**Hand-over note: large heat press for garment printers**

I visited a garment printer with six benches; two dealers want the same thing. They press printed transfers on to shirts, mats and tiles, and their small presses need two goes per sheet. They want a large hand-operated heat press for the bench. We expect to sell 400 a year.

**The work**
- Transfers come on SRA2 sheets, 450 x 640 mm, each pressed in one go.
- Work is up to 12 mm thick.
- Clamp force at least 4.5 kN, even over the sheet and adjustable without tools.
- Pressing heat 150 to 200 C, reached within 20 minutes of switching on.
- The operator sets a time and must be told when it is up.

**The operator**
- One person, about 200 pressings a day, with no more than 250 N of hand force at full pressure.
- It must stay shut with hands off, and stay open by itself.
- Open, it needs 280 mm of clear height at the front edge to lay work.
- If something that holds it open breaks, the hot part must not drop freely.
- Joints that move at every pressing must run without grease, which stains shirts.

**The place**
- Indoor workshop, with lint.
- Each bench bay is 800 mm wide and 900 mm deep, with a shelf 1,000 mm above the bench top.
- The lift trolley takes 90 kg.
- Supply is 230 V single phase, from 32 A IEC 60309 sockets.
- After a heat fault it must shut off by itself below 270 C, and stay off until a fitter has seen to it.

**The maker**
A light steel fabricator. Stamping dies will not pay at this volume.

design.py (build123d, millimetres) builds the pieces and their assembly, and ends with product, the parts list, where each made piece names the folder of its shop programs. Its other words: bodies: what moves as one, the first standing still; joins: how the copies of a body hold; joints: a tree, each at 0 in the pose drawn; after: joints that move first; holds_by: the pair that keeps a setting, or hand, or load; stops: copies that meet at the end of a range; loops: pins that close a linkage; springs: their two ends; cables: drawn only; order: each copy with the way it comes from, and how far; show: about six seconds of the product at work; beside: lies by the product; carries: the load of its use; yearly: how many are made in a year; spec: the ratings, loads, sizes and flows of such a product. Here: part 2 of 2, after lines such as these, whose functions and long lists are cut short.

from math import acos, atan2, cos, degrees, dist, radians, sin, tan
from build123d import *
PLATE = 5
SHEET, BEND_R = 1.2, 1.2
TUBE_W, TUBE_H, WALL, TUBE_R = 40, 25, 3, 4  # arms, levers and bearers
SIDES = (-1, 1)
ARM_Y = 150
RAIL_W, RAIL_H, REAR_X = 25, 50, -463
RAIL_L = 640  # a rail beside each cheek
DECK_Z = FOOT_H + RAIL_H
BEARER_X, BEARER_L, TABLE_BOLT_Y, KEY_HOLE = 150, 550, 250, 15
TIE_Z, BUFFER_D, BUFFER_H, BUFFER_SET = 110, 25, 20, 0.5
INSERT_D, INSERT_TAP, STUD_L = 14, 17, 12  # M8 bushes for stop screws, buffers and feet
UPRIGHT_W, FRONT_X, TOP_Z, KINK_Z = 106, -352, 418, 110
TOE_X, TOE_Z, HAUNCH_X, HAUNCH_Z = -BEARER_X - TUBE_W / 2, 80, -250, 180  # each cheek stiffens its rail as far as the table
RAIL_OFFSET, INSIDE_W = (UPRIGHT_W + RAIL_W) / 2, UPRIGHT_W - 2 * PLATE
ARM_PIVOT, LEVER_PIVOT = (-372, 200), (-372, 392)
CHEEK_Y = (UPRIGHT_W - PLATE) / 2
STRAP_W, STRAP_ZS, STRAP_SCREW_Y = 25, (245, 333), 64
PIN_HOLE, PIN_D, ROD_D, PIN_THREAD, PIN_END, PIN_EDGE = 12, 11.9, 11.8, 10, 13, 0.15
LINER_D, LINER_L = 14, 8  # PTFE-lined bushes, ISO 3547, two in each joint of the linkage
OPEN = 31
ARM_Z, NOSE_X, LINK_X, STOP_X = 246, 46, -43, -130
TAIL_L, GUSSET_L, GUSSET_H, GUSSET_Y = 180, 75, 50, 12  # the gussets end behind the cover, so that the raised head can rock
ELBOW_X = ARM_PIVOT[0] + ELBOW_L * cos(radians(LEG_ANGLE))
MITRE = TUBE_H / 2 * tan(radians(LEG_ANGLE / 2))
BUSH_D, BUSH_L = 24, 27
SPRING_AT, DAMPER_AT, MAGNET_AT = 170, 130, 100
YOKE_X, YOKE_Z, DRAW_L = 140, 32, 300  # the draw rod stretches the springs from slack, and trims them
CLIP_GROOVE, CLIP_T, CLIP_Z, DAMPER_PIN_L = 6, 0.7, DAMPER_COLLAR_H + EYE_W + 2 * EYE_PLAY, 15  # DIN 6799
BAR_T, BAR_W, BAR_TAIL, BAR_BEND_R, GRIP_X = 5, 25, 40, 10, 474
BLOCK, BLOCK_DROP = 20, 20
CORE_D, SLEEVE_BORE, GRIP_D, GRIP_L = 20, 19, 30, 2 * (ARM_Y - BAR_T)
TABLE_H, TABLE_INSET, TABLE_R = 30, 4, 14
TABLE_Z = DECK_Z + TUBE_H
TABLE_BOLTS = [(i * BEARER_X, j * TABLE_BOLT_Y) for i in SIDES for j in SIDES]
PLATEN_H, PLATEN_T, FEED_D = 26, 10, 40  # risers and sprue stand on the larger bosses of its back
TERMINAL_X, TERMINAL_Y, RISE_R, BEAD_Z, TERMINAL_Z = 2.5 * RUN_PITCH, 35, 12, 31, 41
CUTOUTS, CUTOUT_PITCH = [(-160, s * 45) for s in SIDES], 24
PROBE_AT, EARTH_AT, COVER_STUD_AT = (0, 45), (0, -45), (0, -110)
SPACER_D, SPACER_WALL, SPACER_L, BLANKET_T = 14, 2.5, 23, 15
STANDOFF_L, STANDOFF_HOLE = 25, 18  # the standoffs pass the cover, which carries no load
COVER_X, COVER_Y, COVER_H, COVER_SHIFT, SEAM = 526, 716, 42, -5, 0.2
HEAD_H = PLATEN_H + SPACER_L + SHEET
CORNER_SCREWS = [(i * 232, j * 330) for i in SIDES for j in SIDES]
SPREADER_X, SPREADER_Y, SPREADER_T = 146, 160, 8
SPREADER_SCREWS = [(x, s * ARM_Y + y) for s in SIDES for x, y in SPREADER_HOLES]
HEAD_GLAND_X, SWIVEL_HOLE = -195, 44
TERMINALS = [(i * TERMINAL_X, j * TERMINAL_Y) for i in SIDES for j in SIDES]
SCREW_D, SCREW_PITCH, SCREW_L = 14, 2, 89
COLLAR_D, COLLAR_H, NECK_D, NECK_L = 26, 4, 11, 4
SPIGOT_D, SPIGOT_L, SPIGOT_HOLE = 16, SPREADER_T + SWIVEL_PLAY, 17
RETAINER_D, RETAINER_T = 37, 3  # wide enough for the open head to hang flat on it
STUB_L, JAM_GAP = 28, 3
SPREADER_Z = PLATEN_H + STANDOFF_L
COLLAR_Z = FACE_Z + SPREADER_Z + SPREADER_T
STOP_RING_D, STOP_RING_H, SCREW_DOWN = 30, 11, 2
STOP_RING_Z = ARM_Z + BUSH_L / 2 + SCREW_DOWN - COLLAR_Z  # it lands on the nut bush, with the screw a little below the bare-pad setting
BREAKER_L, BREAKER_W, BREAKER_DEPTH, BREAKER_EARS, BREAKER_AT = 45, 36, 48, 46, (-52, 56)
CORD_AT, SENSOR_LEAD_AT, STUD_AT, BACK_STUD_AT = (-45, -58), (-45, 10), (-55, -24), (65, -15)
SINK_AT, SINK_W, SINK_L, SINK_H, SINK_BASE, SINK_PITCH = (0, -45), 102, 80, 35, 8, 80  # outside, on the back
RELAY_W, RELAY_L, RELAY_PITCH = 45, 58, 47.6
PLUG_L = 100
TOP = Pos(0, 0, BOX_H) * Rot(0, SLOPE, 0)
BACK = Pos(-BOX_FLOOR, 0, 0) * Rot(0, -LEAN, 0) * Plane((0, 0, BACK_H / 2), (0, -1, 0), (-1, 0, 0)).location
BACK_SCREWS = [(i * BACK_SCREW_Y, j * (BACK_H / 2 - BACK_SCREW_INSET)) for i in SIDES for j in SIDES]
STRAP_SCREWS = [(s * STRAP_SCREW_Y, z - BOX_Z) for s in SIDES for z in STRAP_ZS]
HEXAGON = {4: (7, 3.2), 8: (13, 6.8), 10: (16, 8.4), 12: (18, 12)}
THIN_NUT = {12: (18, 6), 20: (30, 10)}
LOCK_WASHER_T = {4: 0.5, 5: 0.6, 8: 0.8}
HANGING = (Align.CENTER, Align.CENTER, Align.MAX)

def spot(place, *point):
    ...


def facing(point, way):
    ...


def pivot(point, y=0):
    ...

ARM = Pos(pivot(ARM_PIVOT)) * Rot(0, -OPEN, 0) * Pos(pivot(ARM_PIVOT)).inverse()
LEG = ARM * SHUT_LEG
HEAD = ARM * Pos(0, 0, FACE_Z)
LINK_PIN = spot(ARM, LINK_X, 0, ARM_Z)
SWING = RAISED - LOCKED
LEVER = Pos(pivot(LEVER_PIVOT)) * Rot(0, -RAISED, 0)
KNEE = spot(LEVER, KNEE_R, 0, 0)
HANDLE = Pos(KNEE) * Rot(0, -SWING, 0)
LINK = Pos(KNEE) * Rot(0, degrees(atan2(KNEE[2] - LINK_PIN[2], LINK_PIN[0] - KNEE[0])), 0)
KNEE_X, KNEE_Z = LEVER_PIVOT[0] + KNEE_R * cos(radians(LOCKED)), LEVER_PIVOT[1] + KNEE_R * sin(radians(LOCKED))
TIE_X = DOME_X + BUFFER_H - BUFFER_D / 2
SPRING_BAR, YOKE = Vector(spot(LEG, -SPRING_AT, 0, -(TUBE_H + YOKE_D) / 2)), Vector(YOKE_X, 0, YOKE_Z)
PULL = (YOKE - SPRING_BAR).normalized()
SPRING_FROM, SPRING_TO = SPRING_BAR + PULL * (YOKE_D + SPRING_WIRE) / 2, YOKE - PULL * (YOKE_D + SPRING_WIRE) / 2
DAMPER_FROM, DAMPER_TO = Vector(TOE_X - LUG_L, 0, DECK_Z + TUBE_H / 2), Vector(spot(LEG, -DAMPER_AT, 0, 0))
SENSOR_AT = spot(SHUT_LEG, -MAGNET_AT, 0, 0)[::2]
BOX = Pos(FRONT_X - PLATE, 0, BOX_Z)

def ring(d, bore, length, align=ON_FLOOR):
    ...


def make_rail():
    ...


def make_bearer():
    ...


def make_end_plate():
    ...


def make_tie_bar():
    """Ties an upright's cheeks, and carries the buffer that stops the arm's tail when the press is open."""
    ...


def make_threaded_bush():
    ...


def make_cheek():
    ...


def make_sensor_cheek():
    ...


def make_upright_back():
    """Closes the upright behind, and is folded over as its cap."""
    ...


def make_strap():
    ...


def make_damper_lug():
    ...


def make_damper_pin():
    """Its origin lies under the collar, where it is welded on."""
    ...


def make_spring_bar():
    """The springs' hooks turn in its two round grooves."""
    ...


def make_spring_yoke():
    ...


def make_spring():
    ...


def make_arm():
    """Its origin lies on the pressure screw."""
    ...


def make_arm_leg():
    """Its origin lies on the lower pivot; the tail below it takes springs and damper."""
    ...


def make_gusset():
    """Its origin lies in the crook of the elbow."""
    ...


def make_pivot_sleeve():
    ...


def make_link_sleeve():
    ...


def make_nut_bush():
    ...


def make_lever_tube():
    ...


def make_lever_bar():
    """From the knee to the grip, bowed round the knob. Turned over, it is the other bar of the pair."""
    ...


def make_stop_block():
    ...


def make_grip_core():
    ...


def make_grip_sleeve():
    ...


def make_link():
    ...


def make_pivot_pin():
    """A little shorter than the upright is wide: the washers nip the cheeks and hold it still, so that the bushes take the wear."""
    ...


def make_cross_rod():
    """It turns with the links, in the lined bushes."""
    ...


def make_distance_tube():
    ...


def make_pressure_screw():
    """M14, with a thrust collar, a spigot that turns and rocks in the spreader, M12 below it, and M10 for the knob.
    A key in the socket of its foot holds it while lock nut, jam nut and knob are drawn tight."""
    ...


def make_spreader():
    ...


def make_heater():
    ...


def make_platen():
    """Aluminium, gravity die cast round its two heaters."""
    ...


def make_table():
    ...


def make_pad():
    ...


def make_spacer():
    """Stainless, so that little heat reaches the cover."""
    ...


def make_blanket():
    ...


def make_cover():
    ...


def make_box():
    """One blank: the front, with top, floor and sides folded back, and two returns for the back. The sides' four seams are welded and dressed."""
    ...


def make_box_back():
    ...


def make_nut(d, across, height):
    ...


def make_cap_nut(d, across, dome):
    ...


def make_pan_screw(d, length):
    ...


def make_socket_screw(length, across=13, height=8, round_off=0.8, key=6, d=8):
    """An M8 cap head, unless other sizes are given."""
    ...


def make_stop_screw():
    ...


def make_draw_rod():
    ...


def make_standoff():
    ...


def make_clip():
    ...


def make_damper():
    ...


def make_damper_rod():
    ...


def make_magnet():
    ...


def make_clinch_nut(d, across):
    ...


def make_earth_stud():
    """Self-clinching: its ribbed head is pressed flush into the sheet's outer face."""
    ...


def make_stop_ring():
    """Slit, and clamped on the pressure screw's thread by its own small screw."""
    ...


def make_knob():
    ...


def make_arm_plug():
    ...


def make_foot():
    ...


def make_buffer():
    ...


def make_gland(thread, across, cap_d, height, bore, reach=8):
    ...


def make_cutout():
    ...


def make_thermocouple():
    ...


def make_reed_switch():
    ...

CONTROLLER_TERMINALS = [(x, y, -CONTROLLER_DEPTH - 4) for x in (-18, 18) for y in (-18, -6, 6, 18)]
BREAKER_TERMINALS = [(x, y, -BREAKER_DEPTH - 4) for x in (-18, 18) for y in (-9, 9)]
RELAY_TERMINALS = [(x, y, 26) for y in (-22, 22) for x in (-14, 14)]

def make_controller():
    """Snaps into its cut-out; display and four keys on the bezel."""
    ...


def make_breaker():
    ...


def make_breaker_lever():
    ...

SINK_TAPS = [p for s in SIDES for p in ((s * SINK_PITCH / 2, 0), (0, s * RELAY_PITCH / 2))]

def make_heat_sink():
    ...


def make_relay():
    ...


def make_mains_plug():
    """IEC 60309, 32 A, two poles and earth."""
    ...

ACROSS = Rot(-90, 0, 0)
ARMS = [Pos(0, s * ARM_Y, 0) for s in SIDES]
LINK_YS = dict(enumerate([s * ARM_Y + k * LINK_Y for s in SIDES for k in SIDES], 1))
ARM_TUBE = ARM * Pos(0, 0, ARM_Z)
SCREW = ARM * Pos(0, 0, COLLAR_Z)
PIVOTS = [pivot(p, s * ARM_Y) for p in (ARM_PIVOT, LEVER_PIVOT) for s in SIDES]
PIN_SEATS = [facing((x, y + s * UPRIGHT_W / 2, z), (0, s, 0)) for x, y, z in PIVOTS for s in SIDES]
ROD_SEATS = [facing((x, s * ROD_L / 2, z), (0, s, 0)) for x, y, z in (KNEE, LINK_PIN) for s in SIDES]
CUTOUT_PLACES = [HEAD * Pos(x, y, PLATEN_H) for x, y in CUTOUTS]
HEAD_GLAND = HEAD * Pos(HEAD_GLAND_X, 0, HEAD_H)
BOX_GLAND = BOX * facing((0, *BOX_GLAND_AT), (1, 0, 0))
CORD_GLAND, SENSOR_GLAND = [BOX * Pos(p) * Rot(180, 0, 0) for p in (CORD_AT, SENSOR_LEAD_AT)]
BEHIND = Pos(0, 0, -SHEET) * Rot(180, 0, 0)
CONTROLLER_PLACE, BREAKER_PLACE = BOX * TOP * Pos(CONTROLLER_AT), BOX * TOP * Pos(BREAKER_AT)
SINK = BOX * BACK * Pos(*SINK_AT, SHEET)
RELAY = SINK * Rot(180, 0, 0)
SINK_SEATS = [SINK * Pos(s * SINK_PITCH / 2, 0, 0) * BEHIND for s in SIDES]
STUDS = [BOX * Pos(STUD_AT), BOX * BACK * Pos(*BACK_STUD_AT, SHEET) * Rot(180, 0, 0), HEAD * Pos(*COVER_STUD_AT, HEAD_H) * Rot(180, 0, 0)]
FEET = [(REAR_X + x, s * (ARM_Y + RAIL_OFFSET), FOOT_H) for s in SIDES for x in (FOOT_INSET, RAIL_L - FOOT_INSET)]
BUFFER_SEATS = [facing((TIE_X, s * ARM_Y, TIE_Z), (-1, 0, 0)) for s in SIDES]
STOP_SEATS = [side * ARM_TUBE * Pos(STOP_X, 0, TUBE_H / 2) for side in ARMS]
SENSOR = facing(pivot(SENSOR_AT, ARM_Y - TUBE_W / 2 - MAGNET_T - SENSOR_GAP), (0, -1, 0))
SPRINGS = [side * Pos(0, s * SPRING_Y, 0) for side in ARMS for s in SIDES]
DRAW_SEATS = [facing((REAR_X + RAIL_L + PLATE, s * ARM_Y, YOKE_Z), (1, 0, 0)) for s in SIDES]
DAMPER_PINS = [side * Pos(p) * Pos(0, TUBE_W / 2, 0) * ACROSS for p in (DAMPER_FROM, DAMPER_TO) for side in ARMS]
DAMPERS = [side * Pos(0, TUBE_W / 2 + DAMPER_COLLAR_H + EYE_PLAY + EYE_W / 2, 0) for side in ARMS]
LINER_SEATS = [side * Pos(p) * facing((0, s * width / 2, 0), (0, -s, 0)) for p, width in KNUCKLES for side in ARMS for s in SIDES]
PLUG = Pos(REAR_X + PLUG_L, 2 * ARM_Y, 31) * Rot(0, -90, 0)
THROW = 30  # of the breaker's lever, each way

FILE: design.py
if __name__ == "__main__":
    cheek, sleeve, bar, link, gusset = make_cheek(), make_pivot_sleeve(), make_lever_bar(), make_link(), make_gusset()
    heater, cap_nut, washer, nut_m8 = make_heater(), make_cap_nut(PIN_THREAD, 16, 15.2), ring(20, 10.5, 2), make_nut(8, *HEXAGON[8])

    spacer, spreader_screw, screw_m3, screw_m4 = make_spacer(), make_socket_screw(20), make_pan_screw(3, 6), make_pan_screw(4, 8)
    conduit_gland, lock_washer = make_gland(20, 26, 28, 28, 11.5, 12), ring(8, 4.3, LOCK_WASHER_T[4])
    standoff, grip_screw = make_standoff(), make_socket_screw(25, 14, 4.4, 3.7, 5)
    assembly = Compound(children=[
        *[side * Pos(REAR_X, s * RAIL_OFFSET, DECK_Z - RAIL_H / 2) * make_rail() for side in ARMS for s in SIDES],  # Rail
        *[Pos(x, 0, DECK_Z - RAIL_H / 2) * make_end_plate() for x in (REAR_X - PLATE / 2, REAR_X + RAIL_L + PLATE / 2)],  # End plate
        *[Pos(s * BEARER_X, 0, DECK_Z + TUBE_H / 2) * Rot(0, 0, 90) * make_bearer() for s in SIDES],  # Bearer
        *[side * Plane((TIE_X + TUBE_H / 2, 0, TIE_Z), (0, 1, 0), (-1, 0, 0)).location * make_tie_bar() for side in ARMS],  # Tie bar
        *[seat * make_threaded_bush() for seat in STOP_SEATS + BUFFER_SEATS + [facing(p, (0, 0, -1)) for p in FEET]],  # Threaded bush
        *[seat * make_buffer() for seat in BUFFER_SEATS],  # Buffer
        *[Pos(0, y, 0) * cheek for y in (-ARM_Y - CHEEK_Y, CHEEK_Y - ARM_Y, ARM_Y + CHEEK_Y)],  # Cheek
        Pos(0, ARM_Y - CHEEK_Y, 0) * make_sensor_cheek(),  # Sensor cheek-1
        *[side * make_upright_back() for side in ARMS],  # Upright back
        *[Pos(FRONT_X - PLATE, 0, z) * make_strap() for z in STRAP_ZS],  # Strap
        *[side * Pos(TOE_X, (TUBE_W - PLATE) / 2, DAMPER_FROM.Z) * Rot(0, 90, 0) * make_damper_lug() for side in ARMS],  # Damper lug
        *[Pos(p) * make_foot() for p in FEET],  # Foot
        Pos(0, 0, TABLE_Z + TABLE_H) * Rot(180, 0, 0) * make_table(),  # Table-1
        *[facing((x, y, TABLE_Z - WALL), (0, 0, -1)) * make_socket_screw(16) for x, y in TABLE_BOLTS],  # Table screw
        Pos(0, 0, TABLE_Z + TABLE_H) * make_pad(),  # Pad-1
        *[Pos(p) * ACROSS * make_pivot_pin() for p in PIVOTS],  # Pivot pin
        *[seat * washer for seat in PIN_SEATS + ROD_SEATS],  # Pivot washer
        *[seat * Pos(0, 0, 2) * cap_nut for seat in PIN_SEATS + ROD_SEATS],  # Cap nut, thread lock
        *[side * ARM_TUBE * make_arm() for side in ARMS],  # Arm
        *[side * LEG * make_arm_leg() for side in ARMS],  # Arm leg
        *[side * ARM_TUBE * Pos(ELBOW_X + MITRE, s * GUSSET_Y, -TUBE_H / 2) * gusset for side in ARMS for s in SIDES],  # Gusset
        *[Pos(p) * ACROSS * sleeve for p in PIVOTS],  # Pivot sleeve
        *[side * Pos(LINK_PIN) * ACROSS * make_link_sleeve() for side in ARMS],  # Link sleeve
        *[side * ARM_TUBE * make_nut_bush() for side in ARMS],  # Nut bush
        *[side * ARM_TUBE * Pos(NOSE_X, 0, 0) * make_arm_plug() for side in ARMS],  # Arm plug
        *[side * ARM * Pos(STOP_X, 0, KNEE_Z - BLOCK_DROP - 5.3) * make_stop_screw() for side in ARMS],  # Stop screw
        *[seat * nut_m8 for seat in STOP_SEATS],  # Stop nut
        *[side * Pos(SPRING_BAR) * ACROSS * make_spring_bar() for side in ARMS],  # Spring bar
        *[side * Pos(YOKE) * ACROSS * make_spring_yoke() for side in ARMS],  # Spring yoke
        *[seat * ring(16, 8.4, 1.6) for seat in DRAW_SEATS],  # Draw washer
        *[seat * Pos(0, 0, 1.6) * make_cap_nut(8, 13, 12.3) for seat in DRAW_SEATS],  # Draw head, thread lock
        *[seat * Pos(0, 0, 1.6 + 9.6) * make_draw_rod() for seat in DRAW_SEATS],  # Draw rod
        *[seat * Pos(0, 0, -PLATE) * Rot(180, 0, 0) * nut_m8 for seat in DRAW_SEATS],  # Draw lock nut
        *[place * Plane(SPRING_FROM, (0, 1, 0), PULL).location * make_spring() for place in SPRINGS],  # Spring
        *[place * make_damper_pin() for place in DAMPER_PINS],  # Damper pin
        *[place * Plane(DAMPER_FROM, (0, 1, 0), DAMPER_TO - DAMPER_FROM).location * make_damper() for place in DAMPERS],  # Damper
        *[place * Plane(DAMPER_TO, (0, 1, 0), DAMPER_FROM - DAMPER_TO).location * make_damper_rod() for place in DAMPERS],  # Damper rod
        *[place * Pos(0, 0, CLIP_Z) * Rot(0, 0, -90) * make_clip() for place in DAMPER_PINS],  # Damper clip
        *[side * LEVER * make_lever_tube() for side in ARMS],  # Lever tube
        *[side * HANDLE * Rot(turn, 0, 0) * bar for side in ARMS for turn in (180, 0)],  # Lever bar
        *[side * HANDLE * Pos(STOP_X - KNEE_X, 0, -BLOCK_DROP) * make_stop_block() for side in ARMS],  # Stop block
        HANDLE * Pos(GRIP_X, 0, 0) * ACROSS * make_grip_core(),  # Grip core-1
        HANDLE * Pos(GRIP_X, 0, 0) * ACROSS * make_grip_sleeve(),  # Grip sleeve-1
        *[HANDLE * facing((GRIP_X, s * (ARM_Y + BAR_T), 0), (0, s, 0)) * grip_screw for s in SIDES],  # Grip screw, thread lock
        *[Pos(0, y, 0) * LINK * link for y in LINK_YS.values()],  # Link
        *[seat * ring(LINER_D, PIN_HOLE, LINER_L) for seat in LINER_SEATS],  # Toggle bush
        *[Pos(p) * ACROSS * make_cross_rod() for p in (KNEE, LINK_PIN)],  # Cross rod
        *[Pos(p) * ACROSS * make_distance_tube() for p in (KNEE, LINK_PIN)],  # Distance tube
        *[side * SCREW * make_pressure_screw() for side in ARMS],  # Pressure screw
        *[side * SCREW * Pos(0, 0, STOP_RING_Z) * make_stop_ring() for side in ARMS],  # Stop ring
        *[side * SCREW * Pos(0, 0, SCREW_L + JAM_GAP) * make_nut(10, *HEXAGON[10]) for side in ARMS],  # Jam nut
        *[side * SCREW * Pos(0, 0, SCREW_L + JAM_GAP + HEXAGON[10][1]) * make_knob() for side in ARMS],  # Knob
        *[side * SCREW * Pos(0, 0, -SPIGOT_L) * ring(RETAINER_D, 13, RETAINER_T, HANGING) for side in ARMS],  # Retaining washer
        *[side * SCREW * facing((0, 0, -SPIGOT_L - RETAINER_T), (0, 0, -1)) * make_nut(12, *HEXAGON[12]) for side in ARMS],  # Retaining lock nut
        *[side * HEAD * Pos(0, 0, SPREADER_Z) * make_spreader() for side in ARMS],  # Spreader
        *[HEAD * Pos(x, y, SPREADER_Z + SPREADER_T) * ring(13, 8.4, LOCK_WASHER_T[8]) for x, y in SPREADER_SCREWS],  # Safety washer

        *[HEAD * Pos(x, y, SPREADER_Z + SPREADER_T + LOCK_WASHER_T[8]) * spreader_screw for x, y in SPREADER_SCREWS],  # Spreader screw
        *[HEAD * Pos(x, y, PLATEN_H) * standoff for x, y in SPREADER_SCREWS],  # Standoff
        HEAD * make_platen(),  # Platen-1
        *[HEAD * Rot(0, 0, turn) * heater for turn in (180, 0)],  # Heater
        *[place * make_cutout() for place in CUTOUT_PLACES],  # Thermal cut-out
        *[place * Pos(0, s * CUTOUT_PITCH / 2, 1) * screw_m3 for place in CUTOUT_PLACES for s in SIDES],  # Cut-out screw
        HEAD * Pos(*PROBE_AT, PLATEN_H) * make_thermocouple(),  # Thermocouple-1
        HEAD * Pos(*EARTH_AT, PLATEN_H + LOCK_WASHER_T[4]) * screw_m4,  # Earth screw-1
        HEAD * Pos(0, 0, PLATEN_H) * make_blanket(),  # Insulation blanket-1
        *[HEAD * Pos(x, y, PLATEN_H) * spacer for x, y in CORNER_SCREWS],  # Spacer
        HEAD * Pos(0, 0, HEAD_H) * make_cover(),  # Cover-1
        *[HEAD * Pos(x, y, HEAD_H) * make_pan_screw(6, 35) for x, y in CORNER_SCREWS],  # Cover screw
        *[place * conduit_gland for place in (HEAD_GLAND, BOX_GLAND)],  # Conduit gland

        *[place * BEHIND * make_nut(20, *THIN_NUT[20]) for place in (HEAD_GLAND, BOX_GLAND)],  # Conduit nut
        BOX * make_box(),  # Control box-1
        BOX * BACK * make_box_back(),  # Box back-1
        *[BOX * facing((-SHEET, y, z), (-1, 0, 0)) * make_clinch_nut(5, 8.7) for y, z in STRAP_SCREWS],  # Front clinch nut
        *[BOX * facing((PLATE, y, z), (1, 0, 0)) * ring(10, 5.3, LOCK_WASHER_T[5]) for y, z in STRAP_SCREWS],  # Bonding washer
        *[BOX * facing((PLATE + LOCK_WASHER_T[5], y, z), (1, 0, 0)) * make_pan_screw(5, 10) for y, z in STRAP_SCREWS],  # Box screw
        *[BOX * BACK * Pos(p) * BEHIND * make_clinch_nut(4, 7.9) for p in BACK_SCREWS],  # Rear clinch nut
        *[BOX * BACK * Pos(*p, SHEET) * screw_m4 for p in BACK_SCREWS],  # Back screw
        CONTROLLER_PLACE * make_controller(),  # Controller-1
        BREAKER_PLACE * make_breaker(),  # Breaker-1
        BREAKER_PLACE * Rot(0, THROW, 0) * make_breaker_lever(),  # Breaker lever-1
        *[BREAKER_PLACE * Pos(0, s * BREAKER_EARS / 2, 0) * screw_m3 for s in SIDES],  # Breaker screw
        SINK * make_heat_sink(),  # Heat sink-1
        *[seat * Pos(0, 0, LOCK_WASHER_T[4]) * screw_m4 for seat in SINK_SEATS],  # Sink screw
        RELAY * make_relay(),  # Solid-state relay-1
        *[RELAY * Pos(0, s * RELAY_PITCH / 2, 4) * make_pan_screw(4, 10) for s in SIDES],  # Relay screw
        *[place * make_earth_stud() for place in STUDS],  # Earth stud
        *[place * lock_washer for place in [*[stud * Pos(0, 0, SHEET) for stud in STUDS], HEAD * Pos(*EARTH_AT, PLATEN_H), *SINK_SEATS]],  # Earth washer
        *[place * Pos(0, 0, SHEET + LOCK_WASHER_T[4]) * make_nut(4, *HEXAGON[4]) for place in [*STUDS, STUDS[0] * Pos(0, 0, HEXAGON[4][1])]],  # Earth nut
        CORD_GLAND * make_gland(20, 24, 26, 28, 11, 12),  # Cord gland-1
        CORD_GLAND * BEHIND * make_nut(20, *THIN_NUT[20]),  # Cord gland nut-1
        SENSOR_GLAND * make_gland(12, 15, 16.7, 22, 5),  # Lead gland-1
        SENSOR_GLAND * BEHIND * make_nut(12, *THIN_NUT[12]),  # Lead gland nut-1
        SENSOR * make_reed_switch(),  # Timer switch-1
        *[facing(pivot(SENSOR_AT, ARM_Y - CHEEK_Y + s * PLATE / 2), (0, s, 0)) * make_nut(12, *THIN_NUT[12]) for s in SIDES],  # Switch nut
        ARMS[1] * LEG * facing((-MAGNET_AT, -TUBE_W / 2, 0), (0, -1, 0)) * make_magnet(),  # Timer magnet-1
        PLUG * make_mains_plug(),  # Mains plug-1
    ])


# ---- The product

def copies(name, *numbers):
    return [f"{name}-{n}" for n in numbers]


def every(name, count):
    return copies(name, *range(1, count + 1))


def way(place, *direction):
    return tuple(Vector(spot(place, *direction)) - place.position)


def put(names, direction, travel, **more):
    return {"put": [names] if isinstance(names, str) else names, "from": direction, "travel": travel, **more}


def made(name, material, finish, **more):
    return {name: {"folder": name.lower().replace(" ", "_"), "material": material, "finish": finish, **more}}


def thread(male, d, pitch, start, end):
    return {"male": male, "d": d, "pitch": pitch, "from": start, "to": end}


def unit(name, finish, material, grams, *threads):
    return {"bought": name, "finish": finish, "material": material, "grams": grams, "threads": list(threads)}


def wire(d, colour, *points, sheath="rubber"):
    return {"d": d, "finish": f"{colour} {sheath}", "through": [list(p) for p in points]}


def hot_wire(d, colour, *points):
    # Nickel under mica and glass braid, for 400 C
    return wire(d, colour, *points, sheath="silicone")


STEEL, BLACK, MAGENTA = "mild steel S235", "black paint", "#b8305c paint"
UP, DOWN, FRONT, REAR, NEAR, FAR = (0, 0, 1), (0, 0, -1), (1, 0, 0), (-1, 0, 0), (0, -1, 0), (0, 1, 0)
HEAD_UP, HEAD_DOWN, HEAD_FRONT = way(HEAD, *UP), way(HEAD, *DOWN), way(HEAD, *FRONT)
TOP_UP, BACK_OUT, BACK_IN = way(TOP, *UP), way(BACK, *UP), way(BACK, *DOWN)
CAP_NUT, GRIP_SCREW, DRAW_HEAD = "Cap nut, thread lock", "Grip screw, thread lock", "Draw head, thread lock"
DAMPER = "oil damper with eyes, stroke 80, 300 N at 0.1 m/s both ways"
MILD = ("Rail", "End plate", "Bearer", "Tie bar", "Cheek", "Sensor cheek", "Upright back", "Strap", "Damper lug", "Damper pin", "Spring bar", "Gusset",
        "Link sleeve", "Lever tube", "Stop block", "Link", "Distance tube")
STRONG = ("Arm", "Arm leg", "Pivot sleeve", "Lever bar", "Spreader")
ZINC_PLATED = {
    "Table screw": "ISO4762 M8x16", "Spreader screw": "ISO4762 M8x20", "Stop screw": "ISO4017 M8x25", "Stop nut": "ISO4032 M8",
    GRIP_SCREW: "ISO7380 M8x25", "Jam nut": "ISO4032 M10",
    "Draw rod": f"ROD M8x{DRAW_L}", DRAW_HEAD: "DIN1587 M8", "Draw washer": "ISO7089 M8", "Draw lock nut": "ISO4032 M8",
    "Cut-out screw": "ISO7045 M3x6", "Breaker screw": "ISO7045 M3x6", "Box screw": "ISO7045 M5x10", "Back screw": "ISO7045 M4x8",
    "Sink screw": "ISO7045 M4x8", "Relay screw": "ISO7045 M4x10", "Earth stud": "STUD M4x12", "Earth nut": "ISO4032 M4",
    "Front clinch nut": "CLINCH M5", "Rear clinch nut": "CLINCH M4", "Conduit nut": "ISO4035 M20x1.5", "Cord gland nut": "ISO4035 M20x1.5",
    "Lead gland nut": "ISO4035 M12x1.5", "Switch nut": "ISO4035 M12x1"}

PIECES = {
    **{name: made(name, STEEL, BLACK)[name] for name in MILD},
    **{name: made(name, "structural steel S355", BLACK)[name] for name in STRONG},
    **made("Threaded bush", STEEL, BLACK),
    **made("Nut bush", STEEL, BLACK, threads=[thread(False, SCREW_D, SCREW_PITCH, (0, 0, -BUSH_L / 2), (0, 0, BUSH_L / 2))]),
    **made("Pressure screw", "alloy steel 42CrMo4", "zinc steel", threads=[thread(True, SCREW_D, SCREW_PITCH, (0, 0, COLLAR_H + NECK_L), (0, 0, SCREW_L))]),
    **made("Spring yoke", STEEL, "zinc steel"),
    **made("Pivot pin", "steel C45", "blackened steel"),
    **made("Cross rod", "steel C45", "blackened steel"),
    **made("Grip core", "free-cutting steel 11SMnPb30", "zinc steel"),
    **made("Grip sleeve", "foam", "#222222 plastic"),
    **made("Spring", "spring steel", "blackened steel"),
    **made("Table", "aluminium A356", "#85857f paint"),
    **made("Pad", "foam", "#e4d8cf plastic"),  # silicone sponge of 30 Shore A and 7 kg, for 230 C lasting and 260 C for an hour
    **made("Platen", "aluminium A356", "#45423f paint"),  # the coat is PTFE
    **made("Spacer", "stainless steel 304", "stainless steel"),
    **made("Insulation blanket", "felt", "white plastic"),  # glass-fibre needle mat
    **made("Cover", "steel DC01", MAGENTA),
    **made("Control box", "steel DC01", MAGENTA),
    **made("Box back", "steel DC01", MAGENTA),
    **{name: {"bought": size, "finish": "zinc steel"} for name, size in ZINC_PLATED.items()},
    "Cord gland": unit("cable gland M20 for cords of 6 to 12", "black plastic", "PA6", 12, thread(True, 20, 1.5, (0, 0, 0), (0, 0, -12))),
    "Lead gland": {"bought": "GLAND M12"},
    "Pivot washer": {"bought": "ISO7089 M10", "finish": "blackened steel"},
    CAP_NUT: {"bought": "DIN1587 M10", "finish": "blackened steel"},
    "Cover screw": {"bought": "ISO7045 M6x35", "finish": "blackened steel"},
    "Earth screw": {"bought": "ISO7045 M4x8", "finish": "stainless steel"},
    "Earth washer": unit("stainless toothed lock washer DIN 6797 M4", "stainless steel", "stainless spring steel 301", 0.1),
    "Retaining washer": unit("large washer ISO 7093 M12, 300 HV", "zinc steel", "steel C45", 22),
    "Retaining lock nut": unit("all-metal lock nut ISO 7042 M12", "zinc steel", "bolt steel 23MnB4", 18, thread(False, 12, 1.75, (0, 0, 0), (0, 0, HEXAGON[12][1]))),
    "Standoff": unit("stainless hexagon standoff M8 x 25, male and female", "stainless steel", "stainless steel 304", 28,
                     thread(True, 8, 1.25, (0, 0, 0), (0, 0, -STUD_L)), thread(False, 8, 1.25, (0, 0, STANDOFF_L), (0, 0, STANDOFF_L - 15))),
    "Toggle bush": unit("PTFE-lined wrapped bush 12 x 14 x 8, ISO 3547", "bronze", "steel DC01", 2.5),
    "Damper": unit(DAMPER, BLACK, STEEL, 90),
    "Damper rod": unit(DAMPER, "chrome", "steel C45", 35),
    "Damper clip": {"bought": "DIN6799 6", "finish": "blackened steel", "flexible": True},
    "Timer magnet": {"bought": "MAGNET 10x3"},
    "Bonding washer": unit("toothed lock washer DIN 6797 M5", "zinc steel", "spring steel", 0.2),  # they bite through the paint and earth the frame
    "Safety washer": unit("serrated safety washer 8.4 x 13 x 0.8", "zinc steel", "spring steel", 0.5),
    "Arm plug": unit("ribbed tube plug 40 x 25", "black plastic", "LDPE", 5),
    "Foot": unit("rubber foot 25 x 10 with M8 stud", "black rubber", "rubber", 14, thread(True, 8, 1.25, (0, 0, 0), (0, 0, STUD_L))),
    "Buffer": unit("domed rubber buffer 25 x 20 with M8 stud", "black rubber", "rubber", 20, thread(True, 8, 1.25, (0, 0, 0), (0, 0, -STUD_L))),
    "Stop ring": unit("slit clamping ring 30 x 11 with M14 x 2 thread", "blackened steel", "free-cutting steel 11SMnPb30", 47,
                      thread(False, SCREW_D, SCREW_PITCH, (0, 0, 0), (0, 0, STOP_RING_H))),
    "Knob": unit("lobed knob 60 with M10 brass insert", "black plastic", "bakelite", 55, thread(False, PIN_THREAD, 1.5, (0, 0, 0), (0, 0, 20))),
    "Conduit gland": unit("black-plated brass conduit gland M20 for 16 mm corrugated conduit", "black paint", "brass", 45,
                          thread(True, 20, 1.5, (0, 0, 0), (0, 0, -12))),
    "Heater": unit("tubular heater 230 V 1800 W, 8 mm sheath", "stainless steel", "stainless steel 304", 450),
    # The limits rise in order: set point 220 C at most; the cut-outs open at 240 C and stay open; pad 260 C; leads 400 C
    "Thermal cut-out": unit("ceramic manual-reset thermal cut-out 240 C 250 V 20 A", "white plastic", "ceramic", 8),
    "Thermocouple": unit("type K thermocouple, M6 screw-in", "stainless steel", "stainless steel 304", 8, thread(True, 6, 1, (0, 0, 0), (0, 0, -8))),
    "Controller": unit("panel temperature controller and timer 230 V, 0-300 C with the set point limited to 220 C, 0-999 s, "
                       "with beeper, 1 A fuse and a start input for a dry contact", "#1c1c1c plastic", "PC-ABS V0", 160),
    "Breaker": unit("panel-mount two-pole circuit breaker and main switch 230 V 20 A", "white plastic", "PBT-GF30 V0", 130,
                    *[thread(False, 3, 0.5, (0, s * BREAKER_EARS / 2, -SHEET), (0, s * BREAKER_EARS / 2, -SHEET - 6)) for s in SIDES]),
    "Breaker lever": unit("panel-mount two-pole circuit breaker and main switch 230 V 20 A", "#c0284a plastic", "PBT-GF30 V0", 6),
    "Solid-state relay": unit("solid-state relay 230 V 40 A", "black plastic", "PBT-GF30 V0", 100),
    "Heat sink": unit("relay heat sink 102 x 80 x 35, 2 K/W", "aluminium", "aluminium 6063-T6", 300,
                      *[thread(False, 4, 0.7, (x, y, 0), (x, y, SINK_BASE)) for x, y in SINK_TAPS]),
    "Timer switch": unit("two-wire reed switch M12, closing at 10 mm", "nickel", "brass", 30, thread(True, 12, 1, (0, 0, 0), (0, 0, 55))),
    "Mains plug": unit("mains plug IEC 60309 230 V 32 A", "blue plastic", "PA6", 200),
}

# MIG welds, made before the powder coat: fillets, but for the elbows and the threaded bushes, which are dressed flush.
# The uprights are welded on two bars that pass through all four cheeks, so that left and right pivots lie in line
RAILS = every("Rail", 4)
CHEEKS = ["Cheek-1", "Cheek-2", "Sensor cheek-1", "Cheek-3"]
WELDS = [*[(rail, other) for rail in RAILS for other in ("End plate-1", "End plate-2", "Bearer-1", "Bearer-2")],
         *zip(CHEEKS, RAILS), *[(cheek, f"{name}-{k // 2 + 1}") for k, cheek in enumerate(CHEEKS) for name in ("Upright back", "Tie bar")],
         *[(strap, cheek) for strap in every("Strap", 2) for cheek in CHEEKS[1:3]],
         *zip(every("Threaded bush", 8), ["Arm-1", "Arm-2", "Tie bar-1", "Tie bar-2", *copies("Rail", 1, 1, 4, 4)])]
for n in (1, 2):
    arm, leg, lever = f"Arm-{n}", f"Arm leg-{n}", f"Lever tube-{n}"
    WELDS += [(f"Damper lug-{n}", "Bearer-1"), (f"Damper pin-{n}", f"Damper lug-{n}"), (f"Damper pin-{n + 2}", leg),
              (leg, arm), (f"Pivot sleeve-{n}", leg), (f"Spring bar-{n}", leg),
              *[(gusset, other) for gusset in copies("Gusset", 2 * n - 1, 2 * n) for other in (arm, leg)],
              (f"Link sleeve-{n}", arm), (f"Nut bush-{n}", arm), (f"Pivot sleeve-{n + 2}", lever),
              *[(bar, other) for bar in copies("Lever bar", 2 * n - 1, 2 * n) for other in (lever, f"Stop block-{n}")]]

BUSHED = every("Lever bar", 4) + copies("Link sleeve", 1, 1, 2, 2) + sorted(2 * every("Pivot sleeve", 4))
JOINS = [*[[a, b, "weld"] for a, b in WELDS],
         *[[f"Arm plug-{n}", f"Arm-{n}", "press"] for n in (1, 2)],
         *[[heater, "Platen-1", "overmould"] for heater in every("Heater", 2)],  # cast in
         *[[nut, "Control box-1", "press"] for nut in every("Front clinch nut", 4) + every("Rear clinch nut", 4)],
         *[[stud, sheet, "press"] for stud, sheet in zip(every("Earth stud", 3), ("Control box-1", "Box back-1", "Cover-1"))],
         *[[bush, seat, "press"] for bush, seat in zip(every("Toggle bush", 16), BUSHED)],
         ["Timer magnet-1", "Arm leg-2", "glue"],
         ["Pad-1", "Table-1", "glue"],  # neutral-curing (alkoxy) silicone adhesive for 250 C, which gives off no acid
         ["Grip sleeve-1", "Grip core-1", "press"], ["Insulation blanket-1", "Platen-1", "rests"], ["Controller-1", "Control box-1", "snap"]]


def fasten(seats):
    """Washers, then cap nuts; odd numbers are on the near side."""
    return [put(copies(name, *seats[k::2]), side, 25) for name in ("Pivot washer", CAP_NUT) for k, side in enumerate((NEAR, FAR))]


def steer(names, *moves):
    return {"put": names, "path": list(moves)}


def group(name, first, *steps):
    return {"group": name, "steps": [{"put": first}, *steps]}


def bush_steps(*near):
    return [put([f"Toggle bush-{n + k}" for n in near], side, 12) for k, side in enumerate((NEAR, FAR))]


def upright_steps(n):
    return [group(f"tie {n}", [f"Tie bar-{n}"], put(f"Threaded bush-{n + 2}", REAR, 30)),
            group(f"upright {n}", [f"Upright back-{n}"], put(CHEEKS[2 * n - 2], NEAR, 20), put(CHEEKS[2 * n - 1], FAR, 20), put(f"@tie {n}", FRONT, 80)),
            put(f"@upright {n}", UP, 80)]


def arm_steps(n):
    return [group(f"arm {n}", [f"Arm-{n}"], put(f"Arm leg-{n}", DOWN, 30), put(copies("Pivot sleeve", n) + copies("Link sleeve", n), NEAR, 90),
                  put([f"Nut bush-{n}", f"Threaded bush-{n}"], HEAD_UP, 40), put(copies("Gusset", 2 * n - 1, 2 * n), FRONT, 20),
                  put(f"Spring bar-{n}", FRONT, 20), put(f"Damper pin-{n + 2}", FAR, 10),
                  *bush_steps(2 * n + 3, 2 * n + 7),
                  put(f"Arm plug-{n}", HEAD_FRONT, 20), put(f"Stop nut-{n}", HEAD_UP, 20), put(f"Stop screw-{n}", HEAD_UP, 40)),
            {**steer([f"@arm {n}"], [0, 0, 130], [200, 0, 0]), "turn": {"at": pivot(ARM_PIVOT), "axis": FAR, "angle": OPEN / 2}}]


def earth_steps(n, outside):
    inside = tuple(-v for v in outside)
    return [put(f"Earth stud-{n}", outside, 20), put(f"Earth washer-{n}", inside, 15), put(f"Earth nut-{n}", inside, 15)]


def lever_steps(n):
    return [group(f"lever {n}", [f"Lever tube-{n}"], put(f"Pivot sleeve-{n + 2}", NEAR, 90), put(f"Lever bar-{2 * n - 1}", NEAR, 20),
                  put(f"Stop block-{n}", FAR, 20), put(f"Lever bar-{2 * n}", FAR, 20),
                  *bush_steps(2 * n - 1, 2 * n + 11)),
            put(f"@lever {n}", way(LEVER, *FRONT), 60)]


ORDER = [
    # Frame
    {"put": RAILS}, put("End plate-1", REAR, 20), put("End plate-2", FRONT, 20), put(every("Bearer", 2), UP, 20),
    put(every("Damper lug", 2), REAR, 20), put(every("Damper pin", 2), FAR, 10), put(copies("Threaded bush", 5, 6, 7, 8), DOWN, 30),
    *upright_steps(1), *upright_steps(2), put(every("Strap", 2), FRONT, 20), put(every("Foot", 4), DOWN, 15), put(every("Buffer", 2), REAR, 15),
    put("Timer switch-1", NEAR, 50), put("Switch nut-1", NEAR, 30), steer(["Switch nut-2"], [0, 32, 0], [0, 0, 50], [150, 0, 0]),
    # Arms and pressure screws; the arms are propped open until the springs are on
    *arm_steps(1), *arm_steps(2), put("Pivot pin-1", NEAR, 130), put("Pivot pin-2", FAR, 130), *fasten([1, 2, 3, 4]),
    steer(["Timer magnet-1"], [0, -5, 0], [0, 0, 60], [100, 0, 0]),
    *[steer([f"Damper-{n}", f"Damper rod-{n}"], [0, 11.3, 0], [0, 0, -90]) for n in (1, 2)], put(every("Damper clip", 4), DOWN, 12),
    put(every("Pressure screw", 2), HEAD_DOWN, 110), put(every("Spreader", 2), HEAD_DOWN, 35), put(every("Retaining washer", 2), HEAD_DOWN, 25),
    put(every("Retaining lock nut", 2), HEAD_DOWN, 20), put(every("Stop ring", 2), HEAD_UP, 70), put(every("Jam nut", 2), HEAD_UP, 35), put(every("Knob", 2), HEAD_UP, 30),
    # Head
    group("cover", ["Cover-1"], *earth_steps(3, HEAD_UP), put("Conduit gland-1", HEAD_UP, 20), put("Conduit nut-1", HEAD_DOWN, 20)),
    group("head", every("Heater", 2), put("Platen-1", HEAD_DOWN, 50),  # the platen is poured round the heaters
          put(every("Thermal cut-out", 2) + ["Thermocouple-1", "Earth washer-4"], HEAD_UP, 20),
          put(every("Cut-out screw", 4) + ["Earth screw-1"], HEAD_UP, 20), put(every("Standoff", 8), HEAD_UP, 20),
          put("Insulation blanket-1", HEAD_UP, 30), put(every("Spacer", 4), HEAD_UP, 30), put("@cover", HEAD_UP, 50), put(every("Cover screw", 4), HEAD_UP, 50)),
    # The head lies level on blocks and the arms are lowered on to its standoffs; here it is brought up to them
    put("@head", HEAD_DOWN, 30), put(every("Safety washer", 8), HEAD_UP, 10), put(every("Spreader screw", 8), HEAD_UP, 30),
    # Lever, links and springs
    *lever_steps(1), *lever_steps(2), put("Pivot pin-3", NEAR, 130), put("Pivot pin-4", FAR, 130), *fasten([5, 6, 7, 8]),
    group("grip", ["Grip core-1"], put("Grip sleeve-1", NEAR, GRIP_L)),
    put("@grip", UP, 40), put(f"{GRIP_SCREW}-1", NEAR, 25), put(f"{GRIP_SCREW}-2", FAR, 25),
    put(copies("Link", 1, 3), NEAR, 30), put(copies("Link", 2, 4), FAR, 30), put(every("Distance tube", 2), HEAD_FRONT, 40),
    put(every("Cross rod", 2), NEAR, 400), *fasten([9, 10, 11, 12]),
    put(every("Draw rod", 2), FRONT, DRAW_L), put(every("Draw washer", 2), FRONT, 15), put(every(DRAW_HEAD, 2), FRONT, 15),
    *[steer(every(name, 2), [-DRAW_L, 0, 0], [0, 0, -45]) for name in ("Draw lock nut", "Spring yoke")],
    steer(every("Spring", 4), [0, 0, -40]),  # hooked on slack, with the yokes at the rods' tips, and then drawn up
    # Control box
    group("back", ["Box back-1"], *earth_steps(2, BACK_OUT), put("Heat sink-1", BACK_OUT, 20), put(copies("Earth washer", 5, 6), BACK_IN, 10),
          put(every("Sink screw", 2), BACK_IN, 15), put("Solid-state relay-1", BACK_IN, 20), put(every("Relay screw", 2), BACK_IN, 30)),

    group("box", ["Control box-1"], put(every("Front clinch nut", 4), REAR, 10),
          steer(copies("Rear clinch nut", 1, 3), way(BACK, 0, 0, -5), way(BACK, 0, 40, 0), way(BACK, 0, 0, 30)),
          steer(copies("Rear clinch nut", 2, 4), way(BACK, 0, 0, -5), way(BACK, 0, -40, 0), way(BACK, 0, 0, 30)),
          *earth_steps(1, DOWN), put("Earth nut-4", UP, 15),  # the supply's earth has the lower nut to itself
          put("Cord gland-1", DOWN, 15), steer(["Cord gland nut-1"], [0, 0, 30], [-100, 0, 0]),
          put("Lead gland-1", DOWN, 15), steer(["Lead gland nut-1"], [0, 0, 30], [-100, 0, 0]),
          put("Conduit gland-2", FRONT, 20), put("Conduit nut-2", REAR, 20),
          steer(["Breaker-1", "Breaker lever-1"], way(TOP, 0, 0, -25), [-120, 0, 0]), put(every("Breaker screw", 2), TOP_UP, 15),
          put("Controller-1", TOP_UP, 80), put("@back", BACK_OUT, 40), put(every("Back screw", 4), BACK_OUT, 15)),
    put("@box", REAR, 130), *[steer(every(name, 4), [35, 0, 0], [0, 0, 250]) for name in ("Bonding washer", "Box screw")],
    # Table
    put("Table-1", FRONT, 450), put(every("Table screw", 4), DOWN, 45), steer(["Pad-1"], [0, 0, 10], [520, 0, 0]),
    put("Mains plug-1", FAR, 20),
]


def end(body, place, point, direction):
    return (body, spot(place, *point), way(place, *direction))


def conduit(dx=0, dy=0):
    """Through both glands, from inside the box to inside the head."""
    loop = [(body, (x + dx, y + dy, z), d) for body, (x, y, z), d in CONDUIT_LOOP]
    return [end("frame", BOX_GLAND, (dx, dy, -14), UP), end("frame", BOX_GLAND, (dx, dy, 28), UP), *loop,
            end("head", HEAD_GLAND, (dx, dy, 28), DOWN), end("head", HEAD_GLAND, (dx, dy, -13), DOWN)]


def over_blanket(dy, x, y):
    """From the gland up on to the blanket, and along it."""
    return [end("head", HEAD, point, FRONT) for point in ((HEAD_GLAND_X + 20, dy, PLATEN_H + 6), (HEAD_GLAND_X + 60, 2 * dy, LEAD_Z), (x, y, LEAD_Z))]


def posts(place, points):
    """Each terminal, as a wire leaves it and as one arrives."""
    out, back = (DOWN, UP) if points[0][2] < 0 else (UP, DOWN)
    return [end("frame", place, p, out) for p in points], [end("frame", place, p, back) for p in points]


LEAD_Z = PLATEN_H + BLANKET_T + 2
LEAD_D = 3.6  # 2.5 mm2
CONDUIT_LOOP = [("frame", (-298, -45, 340), UP), ("head", (-282, -18, 382), (0.8, 0.6, 0))]  # it hangs free between its glands
FROM_BREAKER, TO_BREAKER = posts(BREAKER_PLACE, BREAKER_TERMINALS)  # live in, neutral in, live out, neutral out
FROM_CONTROLLER, TO_CONTROLLER = posts(CONTROLLER_PLACE, CONTROLLER_TERMINALS)  # two each: start, mains, thermocouple, relay
FROM_RELAY, TO_RELAY = posts(RELAY, RELAY_TERMINALS)  # load, load, control, control

CORD_END = end("frame", CORD_GLAND, (0, 0, -14), DOWN)
SENSOR_END = end("frame", SENSOR_GLAND, (0, 0, -12), DOWN)
EARTH = end("frame", STUDS[0], (0, 0, 8), UP)
PLATEN_EARTH = (*EARTH_AT, PLATEN_H + 3)
TABS = [[end("head", place, (s * 13, 0, 12.8), REAR) for s in SIDES] for place in CUTOUT_PLACES]
HEATER_ENDS = [end("head", HEAD, (x, y, TERMINAL_Z), REAR if x < 0 else FAR) for x, y in TERMINALS]
CABLES = [
    wire(11, "black", end("frame", PLUG, (0, 0, PLUG_L), UP), *[("frame", (REAR_X - 70, y, 6), NEAR) for y in (ARM_Y, 20)],
         ("frame", (REAR_X - 30, CORD_AT[1], 70), UP), end("frame", CORD_GLAND, (0, 0, 28), DOWN), CORD_END),  # supply cord, 3 x 2.5 mm2
    wire(LEAD_D, "brown", CORD_END, TO_BREAKER[0]),
    wire(LEAD_D, "blue", CORD_END, TO_BREAKER[1]),
    wire(LEAD_D, "green", CORD_END, *[end("frame", STUDS[0], (0, -6, z), DOWN) for z in (20, 3)]),
    wire(LEAD_D, "green", EARTH, end("frame", STUDS[1], (0, 0, 8), DOWN)),
    wire(LEAD_D, "brown", FROM_BREAKER[2], TO_RELAY[0]),
    wire(LEAD_D, "brown", FROM_BREAKER[2], TO_CONTROLLER[2]),
    wire(LEAD_D, "blue", FROM_BREAKER[3], TO_CONTROLLER[3]),
    wire(2, "red", FROM_CONTROLLER[6], TO_RELAY[2]),
    wire(2, "black", FROM_CONTROLLER[7], TO_RELAY[3]),
    wire(4, "grey", end("frame", SENSOR, (0, 0, 55), UP), end("frame", SENSOR_GLAND, (0, 0, 22), DOWN),
         SENSOR_END),  # two cores
    *[wire(1.5, "grey", SENSOR_END, TO_CONTROLLER[k]) for k in (0, 1)],
    wire(16, "black", *conduit()[1:-1]),  # corrugated conduit, clamped in both glands; five leads run in it
    hot_wire(LEAD_D, "brown", FROM_RELAY[1], *conduit(-2, -2), end("head", HEAD, (HEAD_GLAND_X + 25, -12, PLATEN_H + 6), FRONT), TABS[0][1]),
    hot_wire(LEAD_D, "brown", TABS[0][0], TABS[1][1]),  # in series, so that either cut-out shuts off both heaters
    hot_wire(LEAD_D, "brown", TABS[1][0], HEATER_ENDS[1]),
    hot_wire(LEAD_D, "brown", HEATER_ENDS[1], end("head", HEAD, (HEAD_GLAND_X - 33, 0, LEAD_Z), NEAR),
             end("head", HEAD, (*TERMINALS[0], TERMINAL_Z), FRONT)),  # round the gland's nut
    hot_wire(LEAD_D, "blue", FROM_BREAKER[3], *conduit(2, 2), *over_blanket(2, TERMINAL_X - 20, -TERMINAL_Y - 10), HEATER_ENDS[2]),
    hot_wire(LEAD_D, "blue", HEATER_ENDS[2], HEATER_ENDS[3]),
    hot_wire(LEAD_D, "green", EARTH, *conduit(2, -2), *over_blanket(-2, EARTH_AT[0] - 10, EARTH_AT[1]),
             end("head", HEAD, PLATEN_EARTH, DOWN)),
    hot_wire(LEAD_D, "green", end("head", HEAD, PLATEN_EARTH, UP), end("head", HEAD, (0, EARTH_AT[1] - 15, LEAD_Z), NEAR),
             end("head", STUDS[2], (0, 0, 8), FAR)),
    *[hot_wire(1.5, "white", FROM_CONTROLLER[k], *conduit(-2, dy), *over_blanket(4 + dy, PROBE_AT[0] - 20, PROBE_AT[1]),
               end("head", HEAD, (*PROBE_AT, PLATEN_H + 16), FRONT)) for k, dy in ((4, 1), (5, 3))],  # the thermocouple's pair
]

CLAMP_FORCE, HAND_FORCE = 5000, 400  # rated; it takes up to 234 N at the grip to lock, and about 150 N to unlock
TURN = 360 / SCREW_PITCH
SCREW_RANGE = [-TURN * (ARM_Z - BUSH_L / 2 - COLLAR_Z - COLLAR_H), TURN * SCREW_DOWN]

product = {
    "name": "Twin-arm clamshell heat press 500 x 700",
    "yearly": 400,
    "pieces": PIECES,
    "bodies": {
        "frame": RAILS,
        # Cross rods and distance tubes are free to turn in the bodies that carry them
        "arms": [*[c for name in ("Arm", "Arm leg", "Pivot sleeve", "Link sleeve", "Nut bush", "Arm plug", "Stop screw") for c in every(name, 2)],
                 *every("Threaded bush", 2), *every("Stop nut", 2), *every("Gusset", 4), *every("Spring bar", 2), "Timer magnet-1",
                 *copies("Damper pin", 3, 4), *copies("Damper clip", 3, 4), *copies("Toggle bush", *range(5, 13)),
                 "Cross rod-2", "Distance tube-2", *copies("Pivot washer", 11, 12), *copies(CAP_NUT, 11, 12)],
        "lever": [*every("Lever tube", 2), *every("Lever bar", 4), *every("Stop block", 2), *copies("Pivot sleeve", 3, 4),
                  "Grip core-1", "Grip sleeve-1", *every(GRIP_SCREW, 2), *copies("Toggle bush", 1, 2, 3, 4, 13, 14, 15, 16),
                  "Cross rod-1", "Distance tube-1", *copies("Pivot washer", 9, 10), *copies(CAP_NUT, 9, 10)],
        **{f"link {n}": [f"Link-{n}"] for n in LINK_YS},
        **{f"screw {n}": [f"{name}-{n}" for name in ("Pressure screw", "Stop ring", "Jam nut", "Knob", "Retaining washer", "Retaining lock nut")]
           for n in (1, 2)},
        **{f"{name.lower()} {n}": [f"{name}-{n}"] for name in ("Damper", "Damper rod") for n in (1, 2)},
        "head": ["Platen-1", "Cover-1", "Insulation blanket-1", "Thermocouple-1", "Earth screw-1", "Conduit gland-1",
                 "Earth stud-3", "Earth nut-3", *copies("Earth washer", 3, 4), *every("Safety washer", 8),
                 "Conduit nut-1", *every("Heater", 2), *every("Spreader", 2), *every("Thermal cut-out", 2), *every("Cut-out screw", 4),
                 *every("Cover screw", 4), *every("Spreader screw", 8), *every("Standoff", 8), *every("Spacer", 4)],
        "breaker lever": ["Breaker lever-1"]},
    "joins": JOINS,
    "joints": [
        # Open, the springs hold the tails on the buffers; shut, the knee lies past centre on the stop screws
        {"name": "handle", "type": "hinge", "on": "frame", "moves": "lever", "at": pivot(LEVER_PIVOT), "axis": FAR,
         "range": [0, SWING], "holds_by": ["Arm leg-1", "Buffer-1"]},
        *[{"name": f"knee {n}", "type": "hinge", "on": "lever", "moves": f"link {n}", "at": (KNEE[0], y, KNEE[2]), "axis": FAR}
          for n, y in LINK_YS.items()],
        {"name": "link pin", "type": "hinge", "on": "link 1", "moves": "arms", "at": (LINK_PIN[0], LINK_YS[1], LINK_PIN[2]), "axis": FAR},
        # Set with the press open: up for thick work, down for pressure. Their threads lock themselves
        *[{"name": f"knob {n}", "type": "screw", "on": "arms", "moves": f"screw {n}", "at": spot(side * SCREW, 0, 0, 0), "axis": HEAD_DOWN,
           "pitch": SCREW_PITCH, "range": SCREW_RANGE, "after": {"handle": 0}} for n, side in enumerate(ARMS, 1)],
        # Nothing couples the knobs: the feet rock, so that one may lead by seven turns. Here both are turned alike
        {"name": "swivel", "type": "hinge", "on": "screw 1", "moves": "head", "at": spot(ARMS[0] * SCREW, 0, 0, 0), "axis": HEAD_DOWN},
        *[{"name": f"damper eye {n}", "type": "hinge", "on": "frame", "moves": f"damper {n}", "at": spot(place, *DAMPER_FROM), "axis": FAR}
          for n, place in enumerate(DAMPERS, 1)],
        *[{"name": f"damper stroke {n}", "type": "slide", "on": f"damper {n}", "moves": f"damper rod {n}", "at": spot(place, *DAMPER_TO),
           "axis": tuple((DAMPER_TO - DAMPER_FROM).normalized())} for n, place in enumerate(DAMPERS, 1)],
        {"name": "main switch", "type": "hinge", "on": "frame", "moves": "breaker lever", "at": spot(BREAKER_PLACE, 0, 0, 0), "axis": NEAR,
         "range": [0, 2 * THROW]}],
    "loops": [*[{"between": [f"link {n}", "arms"], "at": (LINK_PIN[0], y, LINK_PIN[2]), "axis": FAR} for n, y in LINK_YS.items() if n > 1],
              {"between": ["arms", "frame"], "at": pivot(ARM_PIVOT), "axis": FAR},
              *[{"between": [f"damper rod {n}", "arms"], "at": spot(place, *DAMPER_TO), "axis": FAR} for n, place in enumerate(DAMPERS, 1)],
              {"between": ["head", "screw 2"], "at": spot(ARMS[1] * SCREW, 0, 0, 0), "axis": HEAD_DOWN}],
    "stops": [{"joint": "handle", "at": 0, "between": ["Arm leg-1", "Buffer-1"]},
              {"joint": "handle", "at": SWING, "between": ["Stop block-1", "Stop screw-1"]}],
    "springs": [{"copy": f"Spring-{n}", "from": ["arms", spot(place, *SPRING_FROM)], "to": ["frame", spot(place, *SPRING_TO)]}
                for n, place in enumerate(SPRINGS, 1)],
    "cables": CABLES,
    "order": ORDER,
    "beside": ["Mains plug-1"],
    "show": [{"move": {"main switch": 2 * THROW}, "seconds": 0.5}, {"move": {"knob 1": 360, "handle": 0}, "seconds": 1},
             {"move": {"handle": SWING}, "seconds": 2}, {"move": {"handle": SWING}, "seconds": 1}, {"move": {"handle": 0}, "seconds": 2}],
    "carries": [{"on": ["Pad-1"], "newtons": CLAMP_FORCE}],
    "spec": {"volts": 230, "watts": 3600, "hot": {"Heater-1": 220, "Heater-2": 220}, "size": [None, COVER_Y, None], "grams": 79000,
             "loads": [{"joint": "handle", "newtons": HAND_FORCE}, {"on": "Platen-1", "newtons": CLAMP_FORCE, "way": HEAD_UP}]},
}
